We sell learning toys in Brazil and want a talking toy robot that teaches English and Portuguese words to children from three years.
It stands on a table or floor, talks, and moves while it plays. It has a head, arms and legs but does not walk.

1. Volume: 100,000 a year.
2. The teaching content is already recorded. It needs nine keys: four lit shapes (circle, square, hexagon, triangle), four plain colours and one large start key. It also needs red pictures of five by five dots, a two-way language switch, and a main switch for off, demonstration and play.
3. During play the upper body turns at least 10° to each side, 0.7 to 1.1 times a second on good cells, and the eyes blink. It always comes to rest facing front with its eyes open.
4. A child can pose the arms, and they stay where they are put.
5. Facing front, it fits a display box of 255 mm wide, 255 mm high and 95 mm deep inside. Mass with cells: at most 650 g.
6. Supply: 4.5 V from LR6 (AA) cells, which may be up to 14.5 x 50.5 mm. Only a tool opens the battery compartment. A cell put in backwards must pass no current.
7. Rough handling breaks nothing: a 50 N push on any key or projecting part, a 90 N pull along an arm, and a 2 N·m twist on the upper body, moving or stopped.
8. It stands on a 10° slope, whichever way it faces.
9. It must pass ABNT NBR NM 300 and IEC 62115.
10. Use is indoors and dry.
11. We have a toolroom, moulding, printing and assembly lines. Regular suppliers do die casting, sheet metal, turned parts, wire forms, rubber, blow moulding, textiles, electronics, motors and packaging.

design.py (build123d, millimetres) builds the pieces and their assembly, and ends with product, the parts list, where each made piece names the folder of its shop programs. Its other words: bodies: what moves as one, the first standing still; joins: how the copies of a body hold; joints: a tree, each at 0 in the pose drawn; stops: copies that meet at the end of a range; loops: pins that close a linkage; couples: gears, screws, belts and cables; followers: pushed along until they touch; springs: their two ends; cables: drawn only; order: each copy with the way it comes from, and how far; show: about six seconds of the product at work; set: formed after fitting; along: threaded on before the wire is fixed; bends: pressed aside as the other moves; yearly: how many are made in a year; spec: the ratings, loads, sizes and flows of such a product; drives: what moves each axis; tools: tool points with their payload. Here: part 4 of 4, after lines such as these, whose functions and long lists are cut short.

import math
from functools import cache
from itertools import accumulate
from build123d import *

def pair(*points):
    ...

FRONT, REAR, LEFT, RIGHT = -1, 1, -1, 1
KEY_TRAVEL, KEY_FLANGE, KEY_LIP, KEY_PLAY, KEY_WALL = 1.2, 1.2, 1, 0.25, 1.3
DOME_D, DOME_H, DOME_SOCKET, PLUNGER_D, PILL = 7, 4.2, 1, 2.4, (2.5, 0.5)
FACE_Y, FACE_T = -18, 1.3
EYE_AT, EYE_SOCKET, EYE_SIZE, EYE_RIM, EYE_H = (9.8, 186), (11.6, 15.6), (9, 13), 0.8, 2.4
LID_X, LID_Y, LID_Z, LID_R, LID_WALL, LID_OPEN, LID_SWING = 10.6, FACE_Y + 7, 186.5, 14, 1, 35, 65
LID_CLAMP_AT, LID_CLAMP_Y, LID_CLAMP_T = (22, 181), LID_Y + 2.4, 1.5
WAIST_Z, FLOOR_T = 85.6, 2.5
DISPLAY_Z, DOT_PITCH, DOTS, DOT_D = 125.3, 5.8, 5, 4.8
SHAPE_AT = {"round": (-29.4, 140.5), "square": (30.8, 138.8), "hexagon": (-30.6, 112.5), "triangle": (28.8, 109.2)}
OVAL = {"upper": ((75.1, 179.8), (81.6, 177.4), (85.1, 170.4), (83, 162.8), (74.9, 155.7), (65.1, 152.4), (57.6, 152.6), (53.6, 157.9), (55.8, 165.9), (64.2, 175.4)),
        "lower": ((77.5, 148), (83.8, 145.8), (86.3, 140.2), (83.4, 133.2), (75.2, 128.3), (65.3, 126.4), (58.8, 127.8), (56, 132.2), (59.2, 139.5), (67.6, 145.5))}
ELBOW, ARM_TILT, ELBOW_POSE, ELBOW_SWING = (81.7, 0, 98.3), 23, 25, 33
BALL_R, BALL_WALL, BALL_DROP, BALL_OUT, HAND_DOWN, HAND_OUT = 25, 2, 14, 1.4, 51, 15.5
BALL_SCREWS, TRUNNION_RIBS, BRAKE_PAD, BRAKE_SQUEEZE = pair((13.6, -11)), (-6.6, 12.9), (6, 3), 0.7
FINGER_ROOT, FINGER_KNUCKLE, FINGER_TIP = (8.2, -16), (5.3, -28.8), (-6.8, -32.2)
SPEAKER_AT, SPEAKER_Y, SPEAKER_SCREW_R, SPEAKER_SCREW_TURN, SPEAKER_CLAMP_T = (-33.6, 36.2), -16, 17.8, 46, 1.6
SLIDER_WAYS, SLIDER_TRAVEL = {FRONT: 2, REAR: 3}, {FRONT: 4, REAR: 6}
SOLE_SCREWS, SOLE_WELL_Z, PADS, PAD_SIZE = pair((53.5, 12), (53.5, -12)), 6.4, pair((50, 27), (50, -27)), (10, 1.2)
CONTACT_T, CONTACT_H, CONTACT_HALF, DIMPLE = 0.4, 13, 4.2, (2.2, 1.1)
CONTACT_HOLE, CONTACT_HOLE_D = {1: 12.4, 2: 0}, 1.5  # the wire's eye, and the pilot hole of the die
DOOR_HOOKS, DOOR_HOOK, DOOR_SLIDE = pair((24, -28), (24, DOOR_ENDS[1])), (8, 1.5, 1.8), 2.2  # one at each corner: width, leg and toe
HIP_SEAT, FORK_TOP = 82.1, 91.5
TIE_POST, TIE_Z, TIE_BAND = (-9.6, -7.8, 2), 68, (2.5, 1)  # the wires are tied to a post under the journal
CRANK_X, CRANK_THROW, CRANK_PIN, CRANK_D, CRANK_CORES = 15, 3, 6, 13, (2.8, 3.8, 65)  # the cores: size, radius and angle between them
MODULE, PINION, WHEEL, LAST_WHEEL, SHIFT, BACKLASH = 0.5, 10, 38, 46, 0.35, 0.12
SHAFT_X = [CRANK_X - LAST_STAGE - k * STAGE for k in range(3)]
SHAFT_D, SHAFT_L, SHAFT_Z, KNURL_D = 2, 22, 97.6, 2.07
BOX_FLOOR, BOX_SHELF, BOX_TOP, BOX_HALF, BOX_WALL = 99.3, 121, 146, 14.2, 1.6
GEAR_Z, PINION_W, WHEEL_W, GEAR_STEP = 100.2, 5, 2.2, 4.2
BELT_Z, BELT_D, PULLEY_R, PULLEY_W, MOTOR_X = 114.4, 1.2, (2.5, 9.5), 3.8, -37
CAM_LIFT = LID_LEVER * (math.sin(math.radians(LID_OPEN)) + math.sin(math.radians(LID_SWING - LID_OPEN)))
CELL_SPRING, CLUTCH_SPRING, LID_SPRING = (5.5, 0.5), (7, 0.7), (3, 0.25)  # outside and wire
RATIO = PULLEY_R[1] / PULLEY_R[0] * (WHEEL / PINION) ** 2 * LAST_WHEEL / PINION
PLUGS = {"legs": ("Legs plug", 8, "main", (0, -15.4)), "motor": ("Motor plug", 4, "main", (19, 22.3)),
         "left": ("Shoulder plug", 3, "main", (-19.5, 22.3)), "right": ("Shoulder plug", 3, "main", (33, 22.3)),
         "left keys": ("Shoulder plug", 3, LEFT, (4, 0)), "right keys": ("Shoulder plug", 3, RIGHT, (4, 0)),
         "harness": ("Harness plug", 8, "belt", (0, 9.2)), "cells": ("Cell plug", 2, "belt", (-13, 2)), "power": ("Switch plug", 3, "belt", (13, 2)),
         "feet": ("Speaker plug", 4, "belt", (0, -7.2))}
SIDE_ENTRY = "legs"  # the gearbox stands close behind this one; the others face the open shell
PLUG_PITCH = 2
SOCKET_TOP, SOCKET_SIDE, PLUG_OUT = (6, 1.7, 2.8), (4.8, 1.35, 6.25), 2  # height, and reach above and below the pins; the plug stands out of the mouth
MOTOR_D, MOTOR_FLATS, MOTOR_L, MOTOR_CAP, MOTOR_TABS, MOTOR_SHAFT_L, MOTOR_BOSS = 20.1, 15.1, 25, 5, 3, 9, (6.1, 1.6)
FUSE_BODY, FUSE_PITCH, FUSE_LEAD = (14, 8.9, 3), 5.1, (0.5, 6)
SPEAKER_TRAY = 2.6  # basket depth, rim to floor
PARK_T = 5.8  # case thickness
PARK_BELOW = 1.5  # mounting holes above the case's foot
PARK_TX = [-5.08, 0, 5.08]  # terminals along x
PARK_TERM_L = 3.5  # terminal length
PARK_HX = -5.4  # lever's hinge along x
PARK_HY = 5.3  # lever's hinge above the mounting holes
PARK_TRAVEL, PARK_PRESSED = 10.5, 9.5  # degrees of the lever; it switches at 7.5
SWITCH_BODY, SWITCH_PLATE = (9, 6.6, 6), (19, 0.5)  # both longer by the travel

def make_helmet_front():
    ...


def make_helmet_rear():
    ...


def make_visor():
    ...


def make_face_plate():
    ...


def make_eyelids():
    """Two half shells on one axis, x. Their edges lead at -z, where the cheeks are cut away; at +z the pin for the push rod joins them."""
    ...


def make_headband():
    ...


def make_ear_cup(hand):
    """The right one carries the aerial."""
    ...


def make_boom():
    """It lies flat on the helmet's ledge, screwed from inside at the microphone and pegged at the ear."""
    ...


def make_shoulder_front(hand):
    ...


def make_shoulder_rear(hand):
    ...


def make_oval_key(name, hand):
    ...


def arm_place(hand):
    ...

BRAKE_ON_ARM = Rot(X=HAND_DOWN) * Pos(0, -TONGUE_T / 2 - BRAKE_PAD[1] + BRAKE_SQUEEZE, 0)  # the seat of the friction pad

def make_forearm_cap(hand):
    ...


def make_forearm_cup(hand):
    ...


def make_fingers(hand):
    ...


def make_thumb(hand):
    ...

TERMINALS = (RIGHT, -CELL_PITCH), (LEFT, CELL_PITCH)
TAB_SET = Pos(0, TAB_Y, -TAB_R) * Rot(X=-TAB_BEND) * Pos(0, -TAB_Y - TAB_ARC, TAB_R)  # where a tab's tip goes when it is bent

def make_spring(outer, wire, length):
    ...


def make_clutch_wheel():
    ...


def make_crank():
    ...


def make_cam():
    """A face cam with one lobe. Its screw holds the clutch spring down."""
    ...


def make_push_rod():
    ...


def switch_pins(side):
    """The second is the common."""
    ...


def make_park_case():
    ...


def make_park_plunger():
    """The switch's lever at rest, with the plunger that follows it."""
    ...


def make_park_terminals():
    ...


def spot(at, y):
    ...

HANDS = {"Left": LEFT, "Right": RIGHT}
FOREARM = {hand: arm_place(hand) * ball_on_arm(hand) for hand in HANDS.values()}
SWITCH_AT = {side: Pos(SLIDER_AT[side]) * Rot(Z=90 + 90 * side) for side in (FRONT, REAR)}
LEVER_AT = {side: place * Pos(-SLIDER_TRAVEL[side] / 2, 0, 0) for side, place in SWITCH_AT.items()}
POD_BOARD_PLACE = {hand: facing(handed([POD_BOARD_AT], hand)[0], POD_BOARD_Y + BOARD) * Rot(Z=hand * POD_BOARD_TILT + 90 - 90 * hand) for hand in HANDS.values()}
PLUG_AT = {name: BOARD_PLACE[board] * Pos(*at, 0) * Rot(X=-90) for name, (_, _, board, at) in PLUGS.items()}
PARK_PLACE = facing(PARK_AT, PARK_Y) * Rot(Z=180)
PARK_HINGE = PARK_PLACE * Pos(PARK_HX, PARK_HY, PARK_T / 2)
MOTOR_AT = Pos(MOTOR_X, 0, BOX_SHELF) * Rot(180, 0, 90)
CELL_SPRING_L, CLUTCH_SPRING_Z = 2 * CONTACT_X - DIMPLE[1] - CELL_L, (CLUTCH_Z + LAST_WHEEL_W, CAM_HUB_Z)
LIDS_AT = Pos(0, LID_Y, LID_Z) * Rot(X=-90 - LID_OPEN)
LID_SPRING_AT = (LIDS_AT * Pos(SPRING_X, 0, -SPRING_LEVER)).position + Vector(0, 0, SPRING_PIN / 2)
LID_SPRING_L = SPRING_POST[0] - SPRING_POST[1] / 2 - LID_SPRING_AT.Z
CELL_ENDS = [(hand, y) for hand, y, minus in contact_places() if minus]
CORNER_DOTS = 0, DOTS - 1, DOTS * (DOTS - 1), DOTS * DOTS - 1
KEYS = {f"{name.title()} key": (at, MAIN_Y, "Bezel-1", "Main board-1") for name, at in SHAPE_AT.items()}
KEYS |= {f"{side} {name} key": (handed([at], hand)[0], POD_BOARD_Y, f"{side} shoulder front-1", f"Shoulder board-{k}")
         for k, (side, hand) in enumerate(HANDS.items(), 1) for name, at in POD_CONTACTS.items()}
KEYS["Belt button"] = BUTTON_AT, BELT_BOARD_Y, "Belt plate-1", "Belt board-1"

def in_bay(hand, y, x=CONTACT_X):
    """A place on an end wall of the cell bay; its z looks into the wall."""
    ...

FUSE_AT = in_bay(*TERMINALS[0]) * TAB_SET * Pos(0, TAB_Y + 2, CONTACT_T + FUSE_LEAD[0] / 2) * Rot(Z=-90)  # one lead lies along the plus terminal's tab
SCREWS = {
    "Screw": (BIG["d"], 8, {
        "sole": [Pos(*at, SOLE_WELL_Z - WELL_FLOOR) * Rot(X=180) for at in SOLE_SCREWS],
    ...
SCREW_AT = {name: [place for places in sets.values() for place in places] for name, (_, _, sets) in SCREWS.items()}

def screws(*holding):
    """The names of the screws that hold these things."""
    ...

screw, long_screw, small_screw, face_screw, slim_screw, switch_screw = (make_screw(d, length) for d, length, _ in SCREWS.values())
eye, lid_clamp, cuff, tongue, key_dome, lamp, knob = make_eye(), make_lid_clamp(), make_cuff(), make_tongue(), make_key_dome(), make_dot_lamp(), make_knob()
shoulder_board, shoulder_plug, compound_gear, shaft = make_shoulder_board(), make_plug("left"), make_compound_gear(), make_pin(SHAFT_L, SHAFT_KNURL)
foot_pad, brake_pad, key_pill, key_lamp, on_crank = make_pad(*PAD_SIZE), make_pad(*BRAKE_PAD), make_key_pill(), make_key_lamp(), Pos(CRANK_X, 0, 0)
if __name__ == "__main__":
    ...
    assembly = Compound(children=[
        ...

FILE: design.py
        on_crank * make_clutch_wheel(),  # Clutch wheel-1
        on_crank * Pos(0, 0, CLUTCH_SPRING_Z[0]) * make_spring(*CLUTCH_SPRING, CLUTCH_SPRING_Z[1] - CLUTCH_SPRING_Z[0]),  # Clutch spring-1
        on_crank * make_crank(),  # Crank-1
        on_crank * make_cam(),  # Cam-1
        PARK_PLACE * make_park_case(),  # Park switch-1
        PARK_HINGE * Rot(Z=-PARK_PRESSED) * Pos(-PARK_HX, -PARK_HY, -PARK_T / 2) * make_park_plunger(),  # Park plunger-1
        PARK_PLACE * make_park_terminals(),  # Park terminals-1
        Location() * make_push_rod(),  # Push rod-1
        Location() * make_helmet_front(),  # Helmet front-1
        Location() * make_helmet_rear(),  # Helmet rear-1
        Location() * make_visor(),  # Visor-1
        Location() * make_face_plate(),  # Face plate-1
        *[spot(at, FACE_Y) * eye for at in pair(EYE_AT)],  # Eye
        LIDS_AT * make_eyelids(),  # Eyelids-1
        Pos(LID_SPRING_AT) * make_spring(*LID_SPRING, LID_SPRING_L),  # Lid spring-1
        *[spot(at, LID_CLAMP_Y) * lid_clamp for at in pair(LID_CLAMP_AT)],  # Lid clamp
        Location() * make_headband(),  # Headband-1
        Location() * make_ear_cup(LEFT),  # Left ear cup-1
        Location() * make_ear_cup(RIGHT),  # Right ear cup-1
        Location() * make_boom(),  # Microphone boom-1
        Location() * make_shoulder_front(LEFT),  # Left shoulder front-1
        Location() * make_shoulder_front(RIGHT),  # Right shoulder front-1
        Location() * make_shoulder_rear(LEFT),  # Left shoulder rear-1
        Location() * make_shoulder_rear(RIGHT),  # Right shoulder rear-1
        Location() * make_oval_key("upper", LEFT),  # Left upper key-1
        Location() * make_oval_key("lower", LEFT),  # Left lower key-1
        Location() * make_oval_key("upper", RIGHT),  # Right upper key-1
        Location() * make_oval_key("lower", RIGHT),  # Right lower key-1
        *[place * shoulder_board for place in POD_BOARD_PLACE.values()],  # Shoulder board
        *[arm_place(hand) * cuff for hand in HANDS.values()],  # Cuff
        *[arm_place(hand) * tongue for hand in HANDS.values()],  # Elbow tongue
        *[arm_place(hand) * BRAKE_ON_ARM * Rot(X=90) * brake_pad for hand in HANDS.values()],  # Friction pad
        FOREARM[LEFT] * make_forearm_cap(LEFT),  # Left forearm cap-1
        FOREARM[RIGHT] * make_forearm_cap(RIGHT),  # Right forearm cap-1
        FOREARM[LEFT] * make_forearm_cup(LEFT),  # Left forearm cup-1
        FOREARM[RIGHT] * make_forearm_cup(RIGHT),  # Right forearm cup-1
        FOREARM[LEFT] * make_fingers(LEFT),  # Left fingers-1
        FOREARM[RIGHT] * make_fingers(RIGHT),  # Right fingers-1
        FOREARM[LEFT] * make_thumb(LEFT),  # Left thumb-1
        FOREARM[RIGHT] * make_thumb(RIGHT),  # Right thumb-1
        *[place * screw for place in SCREW_AT["Screw"]],  # Screw
        *[place * long_screw for place in SCREW_AT["Long screw"]],  # Long screw
        *[place * small_screw for place in SCREW_AT["Small screw"]],  # Small screw
        *[place * face_screw for place in SCREW_AT["Face screw"]],  # Face screw
        *[place * slim_screw for place in SCREW_AT["Slim screw"]],  # Slim screw
        *[place * switch_screw for place in SCREW_AT["Switch screw"]],  # Switch screw
    ])

UP, DOWN, FORE, AFT, TO_LEFT = (0, 0, 1), (0, 0, -1), (0, -1, 0), (0, 1, 0), (-1, 0, 0)
WHITE, BLUE, PALE, SKY, BLACK, NATURAL = "#f5f5fa plastic", "#0b5cb8 plastic", "#8fc4ec plastic", "#3db4ee plastic", "black plastic", "#eeeadc plastic"
POM, CONTACTS = "acetal (POM)", ["Terminal", "Bridge contact"]
MADE = [
    ("ABS", WHITE, ["Legs front", "Legs rear", "Chest front", "Chest rear", "Helmet front", "Helmet rear", "Speaker clamp", "Gearbox front", "Gearbox rear",
                    *(f"{side} {name}" for side in HANDS for name in ("shoulder front", "shoulder rear", "forearm cap", "forearm cup"))]),
    ("ABS", BLUE, ["Base", "Sole", "Battery door", "Belt plate", "Chest trim", "Headband", "Microphone boom", "Cuff", "Right lower key",
                   *(f"{side} {name}" for side in HANDS for name in ("knee guard", "ear cup"))]),
    ("ABS", PALE, ["Belt button", "Face plate", "Eyelids", "Lid clamp"]),
    ("ABS", SKY, ["Knob", *(f"{side} {name}" for side in HANDS for name in ("fingers", "thumb"))]),
    ("ABS", "#12305e plastic", ["Eye"]),
    ("ABS", "#efe55a plastic", ["Bezel"]),
    ("ABS", BLACK, ["Dot mask"]),
    ("ABS", "#d8208c plastic", ["Left upper key"]),
    ("ABS", "#f5702a plastic", ["Left lower key"]),
    ("ABS", "#62c43c plastic", ["Right upper key"]),
    ("PC", "clear", ["Visor"]),
    ("PC", "clear", ["Display window"]),  # smoked, so that it looks black while the dots are off
    ("PC", "#f0b020 plastic", ["Round key"]),
    ("PC", "#e8301c plastic", ["Square key"]),
    ("PC", "#2a94e0 plastic", ["Hexagon key"]),
    ("PC", "#4cc040 plastic", ["Triangle key"]),
    ("silicone", "grey rubber", ["Key dome"]),
    (POM, WHITE, ["Elbow tongue"]),
    (POM, NATURAL, ["Waist journal", "Motor pulley", "Pulley gear", "Compound gear", "Clutch wheel", "Crank", "Cam", "Push rod"]),
    ("brass C260", "nickel", CONTACTS),
    ("spring steel", "nickel", ["Cell spring"]),
    ("spring steel", "steel", ["Clutch spring", "Lid spring"]),
    ("FR4", "green plastic", ["Main board", "Shoulder board", "Belt board"]),
]
MOTOR_NAME, SPEAKER_NAME = "small brushed DC motor 130, 3.7 V, 13000 rpm, knurled shaft", "small loudspeaker 28 x 5, 8 ohm, 0.5 W"
LAMP_NAME = "flangeless red LED of 4.8 mm on a spacer, 2 V 20 mA"
LANGUAGE_NAME, POWER_NAME = "slide switch 1P2T with mounting ears, 0.5 A 50 V", "slide switch 1P3T with mounting ears, 3 A 6 V"
PARK_NAME = "subminiature microswitch with lever, 13 x 6, 3 A, PCB"
UNITS = {  # name as sold, material, finish, grams, flexible
    "Motor": (MOTOR_NAME, "steel", "zinc steel", 16.6),
    "Motor shaft": (MOTOR_NAME, "steel", "steel", 0.27),
    "Gear shaft": (f"steel toy shaft {SHAFT_D} x {SHAFT_L}, straight knurl in the middle", "steel", "steel", 0.54),
    "Drive belt": ("round rubber belt 1.2, 19 inside", "rubber", "black rubber", 0.1),  # stretched by a tenth on its pulleys
    "Cell fuse": ("radial resettable fuse, 1.1 A hold, 16 V", "epoxy", "#d8a820 plastic", 0.4),
    "Speaker basket": (SPEAKER_NAME, "zinc steel", "zinc steel", 5.2),
    "Speaker cone": (SPEAKER_NAME, "paper or polyester film", "black", 0.16, True),
    "Speaker gasket": (SPEAKER_NAME, "grey board", "grey", 0.08),
    "Speaker terminals": (SPEAKER_NAME, "epoxy board with solder pads", "green", 0.03),
    "Language switch": (LANGUAGE_NAME, "steel", BLACK, 1.4),
    "Language lever": (LANGUAGE_NAME, "PA6", BLACK, 0.1),
    "Power switch": (POWER_NAME, "steel", BLACK, 1.5),
    "Power lever": (POWER_NAME, "PA6", BLACK, 0.1),
    "Dot lamp": (LAMP_NAME, "epoxy", "#ff5a1e plastic", 0.2),
    "Corner lamp": (LAMP_NAME, "epoxy", "#1c0d0a plastic", 0.2),
    "Key lamp": ("white LED 0603, 3 V 7 mA", "epoxy", "#f4f0c8 plastic", 0.003),
    **{piece: (f"JST PH socket and plug, {ways} ways, {'side' if name == SIDE_ENTRY else 'top'} entry, 2 A", "PA6", NATURAL, round(0.1 * ways + 0.1, 1))
       for name, (piece, ways, _, _) in PLUGS.items()},
    "Key pill": ("conductive carbon rubber pill {} x {}, 100 ohm at most".format(*PILL), "silicone", "black rubber", 0.003),
    "Park switch": (PARK_NAME, "pbt", BLACK, 0.45),
    "Park plunger": (PARK_NAME, "stainless steel 301", "stainless steel", 0.1),
    "Park terminals": (PARK_NAME, "brass", "silver-plated", 0.066),
    "Cable tie": ("nylon cable tie 2.5 x 100, cut short", "PA6", NATURAL, 0.1),
    "Screw retainer": ("nylon retaining washer for M2.5 screws", "PA6", NATURAL, 0.01),
}
STANDARD = {"Door screw": "ISO7045 M2.5x6", "Door nut": "ISO4032 M2.5", "Cell": "CELL AA",
            "Foot pad": "FOOT {}x{}".format(*PAD_SIZE), "Friction pad": "FOOT {}x{}".format(*BRAKE_PAD),
            **{name: f"TAPPING {d}x{length}" for name, (d, length, _) in SCREWS.items()}}


def copies(name, count):
    return [f"{name}-{k + 1}" for k in range(count)]


def one(*names):
    return [name if name[0] == "@" or name[-1].isdigit() else f"{name}-1" for name in names]


def numbers(vector):
    return [round(v, 4) for v in Vector(vector)]


def aim(place, way):
    return numbers((place * Pos(way)).position - place.position)


def put(names, way=None, travel=40, **more):
    return {"put": one(*([names] if isinstance(names, str) else names)), **({"from": list(way), "travel": travel} if way else {}), **more}


def group(name, first, *steps):
    return {"group": name, "steps": [put(first), *steps]}


def rolled_in(name, x, count):
    """A wheel is set against the pinion on its left, and rolls on it down into its seat."""
    return put(name, turn={"at": [x - MODULE * count / 2, 0, GEAR_Z], "axis": list(UP), "angle": -16}, path=[[1.3, -0.5, 0], [0, -40, 0]])


def hinge(name, on, moves, at, axis=UP, **more):
    return {"name": name, "type": "hinge", "on": on, "moves": moves, "at": numbers(at), "axis": list(axis), **more}


def slide(name, on, at, axis, travel, **more):
    return {"name": name, "type": "slide", "on": on, "moves": name, "at": numbers(at), "axis": list(axis), "range": [0, round(travel, 2)], **more}


def wire(colour, start, end, *points):
    """A stranded wire of 28 AWG through (body, point) pairs; start and end are its directions at the terminals."""
    spots = [Vector(p) for _, p in points]
    ways = [start, *((b - a).normalized() + (c - b).normalized() for a, b, c in zip(spots, spots[1:], spots[2:])), end]
    return {"d": 0.9, "finish": f"{colour} plastic", "through": [[body, numbers(p), numbers(Vector(way).normalized())] for (body, p), way in zip(points, ways)]}


def on(body, *points):
    return [(body, p) for p in points]


def plug_pin(name, k):
    """Where wire k leaves a plug."""
    y, z = (SOCKET_SIDE[0] / 2, -SOCKET_SIDE[2] - PLUG_OUT) if name == SIDE_ENTRY else (SOCKET_TOP[0] + PLUG_OUT, 0)
    return (PLUG_AT[name] * Pos(PLUG_PITCH * (k - (PLUGS[name][1] - 1) / 2), y, z)).position


def switch_pin(side, k):
    return (SWITCH_AT[side] * Pos(switch_pins(side)[k], SWITCH_BODY[2] + 3, 0)).position


def lead(body, colour, start, way, points, plug, k, apart=(0, 0, 0)):
    """A wire from a terminal to pin k of a plug. The wires of one lead share their points, and lie so far apart."""
    end = plug_pin(plug, k)
    return wire(colour, way, FORE, *on(body, start, *(Vector(p) + Vector(apart) * k for p in points), end + Vector(0, 3, 0), end))


def up_the_waist(k, colour):
    """A wire of the harness: from the belt board in a long loop to the cable tie, and through the journal, with a slack bow under the gearbox, to the main board."""
    start, end, x, y = plug_pin("harness", k), plug_pin("legs", k), k // 4, k % 4 - 1.5
    loop = [(start.X * 0.8, -8.5, 76), (4 + x, y - 3, 68), (5 + x, y - 2, 52), (3 + x, y - 2, 41 - x), (-3 - x, y - 1, 40 - x), (-6 - x, y, 50)]
    tied = [(TIE_POST[1] + 1.6 - x, y, z) for z in (TIE_Z - 2, TIE_Z + 1, TIE_Z + 4)]
    return wire(colour, AFT, UP, *on("legs", start, *loop, *tied, (end.X * 0.5, 1, 87)), *on("chest", (end.X * 0.7, -5, 93.6), (end.X, -13.5, 94.2), (end.X, end.Y, 98.5), end))


def shoulder_wire(hand, k, colour):
    side = "left" if hand == LEFT else "right"
    over = [(-24, -8, 150), (-33, -7, 151), (-42, -4.6, 150), (-47.2, -2, 148.6), (-48.8, 0, 142.6)] if hand == LEFT else [(38, -6, 145), (45, -1, 141)]
    way = [*over, (hand * 52.5, 2.5, 138.8), (hand * 60, 8, 144), (hand * 69, 8, 149)]
    return lead("chest", colour, plug_pin(side, k), AFT, way, f"{side} keys", k, (0, 0, 1))


def motor_wire(k, colour):
    """It is long enough to be plugged in while the chest's halves lie side by side; the slack goes behind the gearbox."""
    y = MOTOR_D / 3 * (1 - 2 * k)
    way = (-34, y, 152.5 - k), (-24, 9, 151), (-15, 18, 143), (-12, 21, 126), (0, 22, 117), (12, 21, 126), (16, 14, 141), (17, 0, 146)
    return lead("chest", colour, (MOTOR_X, y, BOX_TOP + MOTOR_TABS), UP, way, "motor", k, (0.6, 0.8, 0))


def park_wire(k, colour):
    start = (PARK_PLACE * Pos(PARK_TX[k - 2], -PARK_BELOW - PARK_TERM_L, PARK_T / 2)).position
    way = (start.X + 1 - k, 11, 142), (32, 14, 139), (39, 14, 128), (42, 5, 121), (41, -5, 127), (34, -6, 138), (22, -5, 143)
    return lead("chest", colour, start, UP, way, "motor", k, (1, 0, 0))


def arm_steps(side, hand, k):
    arm, ball_at, key_names = arm_place(hand), FOREARM[hand], [f"{side} {name} key" for name in OVAL]
    palm, wrist = aim(ball_at, FORE), aim(ball_at, AFT)
    out_of_cap = {"at": numbers(arm.position), "axis": aim(arm, (1, 0, 0)), "angle": HAND_DOWN - 90}
    return [
        group(f"{side} hand", f"{side} forearm cup", put(f"{side} thumb", palm), put(f"{side} fingers", palm), put(screws(f"{side} hand"), wrist), put(f"Friction pad-{k}", wrist)),
        group(f"{side} arm", f"{side} forearm cap", put(f"Elbow tongue-{k}", aim(arm * Rot(X=HAND_DOWN), FORE), 60, turn=out_of_cap), put(f"Cuff-{k}", aim(arm, UP)),
              put(f"@{side} hand", palm), put(screws(f"{side} ball"), wrist)),
        group(f"{side} rear shoulder", f"{side} shoulder rear", put(f"@{side} arm", FORE, 70), put(screws(f"{side} tongue"), FORE)),
        group(f"{side} shoulder", f"{side} shoulder front", put(key_names, AFT), *(put(f"@{name} dome", AFT) for name in key_names), put(f"@Shoulder board-{k}", AFT),
              put(screws(f"{side} board"), AFT))]


DOME_OF, PILL_OF = (dict(zip(KEYS, copies(name, len(KEYS)))) for name in ("Key dome", "Key pill"))
LAMPS = copies("Dot lamp", DOTS * DOTS - len(CORNER_DOTS)) + copies("Corner lamp", len(CORNER_DOTS)) + copies("Key lamp", len(SHAPE_AT))
PLUGS_ON = {"Main board-1": one("Legs plug", "Motor plug", "Shoulder plug-1", "Shoulder plug-2"), "Shoulder board-1": ["Shoulder plug-3"], "Shoulder board-2": ["Shoulder plug-4"],
            "Belt board-1": one("Harness plug", "Cell plug", "Switch plug", "Speaker plug")}
SHAPE_KEYS = list(KEYS)[:len(SHAPE_AT)]
SPRUNG = {"Bridge contact-1": "Cell spring-1", "Bridge contact-2": "Cell spring-2", "Terminal-2": "Cell spring-3"}
GEARS = {"third gear": "Compound gear-1", "second gear": "Compound gear-2", "first gear": "Pulley gear-1"}
SLIDERS = {"Language": FRONT, "Power": REAR}
ELBOW_RANGE = ELBOW_POSE - ELBOW_SWING, ELBOW_POSE + ELBOW_SWING
WAIST_SWING = round(math.degrees(math.asin(CRANK_THROW / CRANK_X)), 2)

product = {
    "name": "Bilingual talking toy robot",
    "yearly": 100000,
    "pieces": {
        **{name: {"folder": name.lower().replace(" ", "_"), "material": material, "finish": finish, **({"set": True} if name in CONTACTS else {})}
           for material, finish, names in MADE for name in names},
        **{name: dict(zip(("bought", "material", "finish", "grams", "flexible"), unit)) for name, unit in UNITS.items()},
        **{name: {"bought": size} for name, size in STANDARD.items()}},
    "bodies": {
        "legs": one("Base"),
        "chest": one("Chest front", "Chest rear", "Chest trim", "Bezel", "Display window", "Dot mask", "Main board", "Gearbox front", "Gearbox rear", "Motor", "Drive belt",
                     "Park switch", "Park terminals", "Lid spring", "Helmet front", "Helmet rear", "Visor", "Face plate", "Headband", "Microphone boom", *LAMPS, "Legs plug", "Motor plug", *copies("Shoulder plug", 4),
                     *(f"{side} {name}" for side in HANDS for name in ("ear cup", "shoulder front", "shoulder rear")),
                     *(copy for name in ("Eye", "Lid clamp", "Shoulder board", "Cuff", "Elbow tongue") for copy in copies(name, 2)),
                     *screws("chest", "mounts", "ears", "pads", "helmet", "shoulders", "main board", "trim", "gearbox", "face", "lids", "boom", *(f"{side} {name}" for side in HANDS for name in ("board", "tongue")))),
        "crank": one("Crank", "Cam", "Clutch wheel", "Clutch spring", *screws("cam")),  # the wheel is loose on the stem and clicks over at the peak torque
        **{name: [gear, f"Gear shaft-{k}"] for k, (name, gear) in enumerate(GEARS.items(), 1)},
        "rotor": one("Motor shaft", "Motor pulley"),
        "push rod": one("Push rod"),
        "eyelids": one("Eyelids"),
        "park plunger": one("Park plunger"),
        **{f"{side.lower()} forearm": one(*(f"{side} {name}" for name in ("forearm cap", "forearm cup", "fingers", "thumb")), f"Friction pad-{k}", *screws(f"{side} ball", f"{side} hand"))
           for k, side in enumerate(HANDS, 1)},
        **{name.lower(): one(name, DOME_OF[name], PILL_OF[name]) for name in KEYS},
        **{f"{name.lower()} slider": one(f"{name} lever", f"Knob-{k}") for k, name in enumerate(SLIDERS, 1)}},
    "joins": [
        *([pad, "Sole-1", "glue"] for pad in copies("Foot pad", len(PADS))),
        *([contact, "Sole-1", "stake"] for contact in ("Terminal-1", *SPRUNG)),  # their tabs, bent over
        *([spring, contact, "solder"] for contact, spring in SPRUNG.items()),
        ["Cell fuse-1", "Terminal-1", "solder"], ["Speaker gasket-1", "Legs front-1", "glue"],
        ["Door nut-1", "Sole-1", "press"], ["Cable tie-1", "Waist journal-1", "tie"],
        *([lamp, "Main board-1", "solder"] for lamp in LAMPS),
        *([plug, board, "solder"] for board, plugs in PLUGS_ON.items() for plug in plugs),
        *([key_dome, f"{name}-1", "press"] for name, key_dome in DOME_OF.items()),
        *([DOME_OF[name], PILL_OF[name], "overmould"] for name in KEYS),
        *([f"Knob-{k}", f"{name} lever-1", "press"] for k, name in enumerate(SLIDERS, 1)),
        *([gear, f"Gear shaft-{k}", "press"] for k, gear in enumerate(GEARS.values(), 1)),
        ["Motor pulley-1", "Motor shaft-1", "press"], ["Gearbox front-1", "Gearbox rear-1", "press"],
        *([eye, "Face plate-1", "glue"] for eye in copies("Eye", 2)),
        *([f"Friction pad-{k}", f"{side} forearm cup-1", "glue"] for k, side in enumerate(HANDS, 1))],
    "joints": [
        hinge("waist", "legs", "chest", (0, 0, WAIST_Z), range=[-WAIST_SWING, WAIST_SWING]),  # the crank's swing; the lugs stand a degree beyond
        hinge("crank", "chest", "crank", (CRANK_X, 0, BOX_FLOOR)),
        *(hinge(name, "chest", name, (x, 0, SHAFT_Z)) for name, x in zip(GEARS, SHAFT_X)),
        hinge("rotor", "chest", "rotor", MOTOR_AT.position),
        slide("push rod", "chest", (0, 0, BOX_TOP), UP, CAM_LIFT),
        hinge("park plunger", "chest", "park plunger", PARK_HINGE.position, AFT, range=[-PARK_PRESSED, PARK_TRAVEL - PARK_PRESSED]),
        hinge("eyelids", "chest", "eyelids", (0, LID_Y, LID_Z), (1, 0, 0), range=[0, LID_SWING + 1]),  # the push rod's stroke; the props and the face stop them 3 degrees beyond
        *(hinge(f"{side.lower()} elbow", "chest", f"{side.lower()} forearm", arm_place(hand).position, aim(arm_place(hand), (1, 0, 0)), range=list(ELBOW_RANGE),
                holds_by=[f"Friction pad-{k}", f"Elbow tongue-{k}"]) for k, (side, hand) in enumerate(HANDS.items(), 1)),
        *(slide(name.lower(), "legs" if name == "Belt button" else "chest", spot(at, y).position, AFT, KEY_TRAVEL) for name, (at, y, _, _) in KEYS.items()),
        *(slide(f"{name.lower()} slider", "legs", LEVER_AT[side].position, (-side, 0, 0), SLIDER_TRAVEL[side], holds_by=one(f"{name} lever", f"{name} switch")) for name, side in SLIDERS.items())],
    "stops": [
        *({"joint": f"{side.lower()} elbow", "at": end, "between": [f"{side} forearm cap-1", f"Elbow tongue-{k}"]} for k, side in enumerate(HANDS, 1) for end in ELBOW_RANGE),
        *({"joint": name.lower(), "at": end, "between": [f"{name}-1", stop]} for name, (_, _, *stops) in KEYS.items() for end, stop in zip((0, KEY_TRAVEL), stops)),
        *({"joint": f"{name.lower()} slider", "at": end, "between": one(f"{name} lever", f"{name} switch")} for name, side in SLIDERS.items() for end in (0, SLIDER_TRAVEL[side]))],

    "loops": [{"between": ["legs", "crank"], "type": "slot", "at": [CRANK_X + CRANK_THROW, 0, FORK_TOP - 1], "axis": list(UP), "along": [1, 0, 0]}],
    "couples": [
        {"follows": "third gear", "drive": "crank", "ratio": -LAST_WHEEL / PINION, "between": ["Compound gear-1", "Clutch wheel-1"]},
        {"follows": "second gear", "drive": "third gear", "ratio": -WHEEL / PINION, "between": ["Compound gear-2", "Compound gear-1"]},
        {"follows": "first gear", "drive": "second gear", "ratio": -WHEEL / PINION, "between": ["Pulley gear-1", "Compound gear-2"]},
        {"follows": "rotor", "drive": "first gear", "between": ["Motor pulley-1", "Pulley gear-1"], "belt": "Drive belt-1"}],
    "followers": [{"joint": "push rod", "between": ["Push rod-1", "Cam-1"], "toward": -1},  # by its weight and, through the lids' pin, by their spring
                  {"joint": "eyelids", "between": ["Eyelids-1", "Push rod-1"], "toward": -1},  # by their spring
                  {"joint": "park plunger", "between": ["Park plunger-1", "Cam-1"], "toward": -1}],  # by the switch's own spring
    "springs": [{"copy": "Lid spring-1", "from": ["eyelids", numbers(LID_SPRING_AT)], "to": ["chest", numbers(LID_SPRING_AT + Vector(0, 0, LID_SPRING_L))]}],
    "bends": [[rubber[name], board] for name, (_, _, _, board) in KEYS.items() for rubber in (DOME_OF, PILL_OF)],
    # The motor runs at 12200 rpm in the dance, through 252 : 1 at 60 %. The clutch holds the rated torque and slips at the peak, well under the motor's stall on weak cells
    "drives": [{"joint": "crank", "by": ["Motor-1", "Motor shaft-1"], "rated": 0.074, "peak": 0.1, "speed": round(12200 * 6 / RATIO)}],
    "tools": [{"on": f"{side} fingers-1", "at": numbers((FOREARM[hand] * Pos(hand * FINGER_TIP[0], FINGER_TIP[1], 0)).position), "payload_kg": 0} for side, hand in HANDS.items()],
    # Supply: three AA cells, 4.5 V, through a 1.1 A resettable fuse on the plus terminal to the belt board, the power switch (off, demonstration, play) and the harness.
    # Hold: the harness's red wire brings the fused plus past the power switch to a P-channel transistor on the main board, which feeds both rails through diodes like the switch's own.
    # The chip turns it on with the motor. Once the switch is off, the chip lets go when the toy has parked, or after three seconds; its watchdog lets go if it hangs.
    # Power rail, behind three 3 A Schottky diodes: motor, speaker and lamps; 0.8 A while the clutch slips and the toy talks, 1.9 A for the 30 ms of a start.
    # Chip rail, behind three diodes of its own: 10 mA, which 470 uF carry through a start on weak cells.
    # Motor: 0.25 A in the dance, 0.5 A while the clutch slips, 1.5 A at the start; a 12 A transistor with a flyback diode, by the 4-way plug. No brake or stop button: switched off, the toy parks, and then all is cut.
    # Park switch: a chip input, by the same plug. The chip runs the motor on until it closes, and cuts the motor if it stays open for three seconds.
    # Speaker: 0.2 A from an NPN stage. Language switch and belt button: chip inputs. These and the supply pass the waist in the eight wires of the harness.
    # Shoulder keys: chip inputs, three wires a side. Dots: a P-channel transistor for each row, 60 mA; the chip sinks 12 mA a column, and 7 mA a key lamp.
    "cables": [
        lead("legs", "red", (FUSE_AT * Pos(-2, FUSE_PITCH, 0)).position, UP, [(27, -6, 29), (27, 8, 30), (15, 16, 29), (-4, 15, 30), (-14, 8, 38), (-15, 0, 54)], "cells", 0),
        lead("legs", "black", (in_bay(*TERMINALS[1]) * TAB_SET * Pos(0, CONTACT_HOLE[1], CONTACT_T)).position, UP,
             [(-29, 20, 29), (-41, 16, 31), (-44, 3, 33), (-35, -5, 35), (-22, -2, 41), (-13, -3, 55)], "cells", 1),
        *(lead("legs", colour, switch_pin(REAR, k + 1), FORE, [(9, 3, 44), (22, 8, 38), (37, 9, 36), (39, -3, 36), (25, -4, 42), (15, -3, 56)], "power", k, (0, 0, 1))
          for k, colour in enumerate(("red", "orange", "brown"))),
        *(lead("legs", "yellow", (SPEAKER_AT[0] + 3 * k - 1.5, SPEAKER_Y + SPEAKER_TRAY + 1.3, SPEAKER_AT[1] - 9), AFT, [(-29, -7, 29), (-16, -9, 42), (-7, -8, 53)], "feet", k, (1.4, 0, 0))
          for k in range(2)),
        *(lead("legs", colour, switch_pin(FRONT, k - 2), AFT, [(30, -16, 28), (24, -12, 39), (12, -9, 49), (3, -8, 54)], "feet", k, (1.2, 0, 0)) for k, colour in ((2, "green"), (3, "grey"))),
        *(up_the_waist(k, colour) for k, colour in enumerate(("yellow", "yellow", "red", "orange", "brown", "white", "black", "green"))),
        *(shoulder_wire(hand, k, colour) for hand in HANDS.values() for k, colour in enumerate(("blue", "grey", "white"))),
        *(motor_wire(k, colour) for k, colour in enumerate(("red", "black"))),
        *(park_wire(k, colour) for k, colour in ((2, "white"), (3, "grey")))],
    # Leads are soldered to their parts on the bench and plugged in while the shells lie open; the harness is drawn down through the journal and tied once the chest is shut
    "order": [
        *(group(board, board, put(plugs, AFT), *([put(LAMPS, FORE)] if board == "Main board-1" else [])) for board, plugs in PLUGS_ON.items()),
        *(group(f"{name} dome", DOME_OF[name], put(PILL_OF[name], FORE, 10)) for name in KEYS),
        *(group(f"sprung {k}", contact, put(spring, (-hand, 0, 0), 10)) for k, ((contact, spring), (hand, _)) in enumerate(zip(SPRUNG.items(), CELL_ENDS), 1)),
        group("sole", "Sole", put("Door nut", UP), put("Terminal-1", DOWN), *(put(f"@sprung {k}", DOWN) for k in (1, 2, 3)), put("Cell fuse", UP, 10), put(copies("Foot pad", len(PADS)), DOWN)),
        *(group(f"{name} switch", [f"{name} switch", f"{name} lever"], put(f"Knob-{k}", (0, side, 0))) for k, (name, side) in enumerate(SLIDERS.items(), 1)),
        group("rear legs", "Legs rear", put("@Power switch", FORE), put(screws("power"), FORE)),
        group("front legs", "Legs front", put("Belt button", FORE), put("Belt plate", FORE), put("@Belt button dome", AFT), put("@Belt board-1", AFT), put(screws("belt"), AFT),
              put([f"{side} knee guard" for side in HANDS], FORE), put(screws("knees"), AFT), put([name for name, unit in UNITS.items() if unit[0] == SPEAKER_NAME], AFT), put("Speaker clamp", AFT), put(screws("speaker"), AFT),
              put("@Language switch", AFT), put(screws("language"), AFT)),
        group("crank", "Crank", put("Clutch wheel", UP), put("Clutch spring", UP), put("Cam", UP), put(screws("cam"), UP)),
        *(group(name, gear, put(f"Gear shaft-{k}", UP)) for k, (name, gear) in enumerate(GEARS.items(), 1)),
        group("motor", ["Motor", "Motor shaft"], put("Motor pulley", DOWN)),
        group("belt drive", "@first gear", put("@motor", TO_LEFT), put("Drive belt", in_place="wound")),
        group("gearbox", "Gearbox rear", put(["Park switch", "Park plunger", "Park terminals"], FORE), put("@belt drive", FORE), rolled_in("@second gear", SHAFT_X[1], WHEEL),
              rolled_in("@third gear", SHAFT_X[0], WHEEL), rolled_in("@crank", CRANK_X, LAST_WHEEL), put("Push rod", FORE), put("Gearbox front", FORE), put(screws("gearbox"), AFT)),
        group("front chest", "Chest front", put("Chest trim", FORE), put(screws("trim"), AFT), put("Bezel", AFT), put("Display window", AFT), put("Dot mask", AFT),
              put(SHAPE_KEYS, AFT), *(put(f"@{name} dome", AFT) for name in SHAPE_KEYS), put("@Main board-1", AFT), put(screws("main board"), AFT)),
        *(step for k, (side, hand) in enumerate(HANDS.items(), 1) for step in arm_steps(side, hand, k)),
        group("face", "Face plate", put(copies("Eye", 2), FORE), put("Eyelids", AFT), put(copies("Lid clamp", 2), AFT), put(screws("lids"), AFT), put("Lid spring", AFT)),
        group("front helmet", "Helmet front", put("Microphone boom", FORE), put(screws("boom"), AFT), put("Visor", AFT), put("@face", AFT), put(screws("face"), AFT)),
        group("rear helmet", "Helmet rear", put([f"{side} ear cup" for side in HANDS], FORE), put(screws("ears"), FORE), put("Headband", FORE)),
        group("upper body", "Chest rear", put("Waist journal", FORE), put("@gearbox", path=[[0, 0, 3], [0, -60, 0]]), put(screws("mounts"), FORE),
              put("@front chest", FORE, 60), put(screws("chest"), AFT, 50), put("Cable tie", in_place="tied"), put("@rear helmet", AFT, 60), put("@front helmet", FORE, 60), put(screws("helmet"), AFT, 50),
              *(step for side in HANDS for step in (put(f"@{side} shoulder", FORE, 70), put(f"@{side} rear shoulder", AFT, 80))),
              put(screws("shoulders", "pads"), AFT)),
        put("Base"), put("@sole", DOWN), put(screws("sole"), DOWN), put("@rear legs", AFT, 70), put("@upper body", FORE, 90), put(screws("journal"), AFT, 50), put("@front legs", FORE, 70),
        put(screws("hips", "feet"), AFT, 50), put(copies("Cell", len(CELL_ENDS)), DOWN), put("Screw retainer", DOWN),
        put("Battery door", path=[[0, -DOOR_SLIDE, 0], [0, 0, -20]]), put("Door screw", DOWN)],  # screw and retainer are fitted to the door first and stay on it
    "show": [
        {"move": {"power slider": SLIDER_TRAVEL[REAR], "language slider": SLIDER_TRAVEL[FRONT]}, "seconds": 0.3},
        {"move": {"belt button": KEY_TRAVEL, "right upper key": KEY_TRAVEL, "square key": KEY_TRAVEL}, "seconds": 0.2},
        {"move": {"belt button": 0, "right upper key": 0, "square key": 0}, "light": True, "seconds": 0.2},
        {"move": {"left elbow": ELBOW_RANGE[1], "right elbow": ELBOW_RANGE[1]}, "seconds": 0.8},
        {"move": {"crank": 1080}, "seconds": 3.8, "steady": True},
        {"move": {"left elbow": 0, "right elbow": 0}, "seconds": 0.8}],
    "spec": {"size": [230, 85, 230], "grams": 550, "volts": 4.5},
}
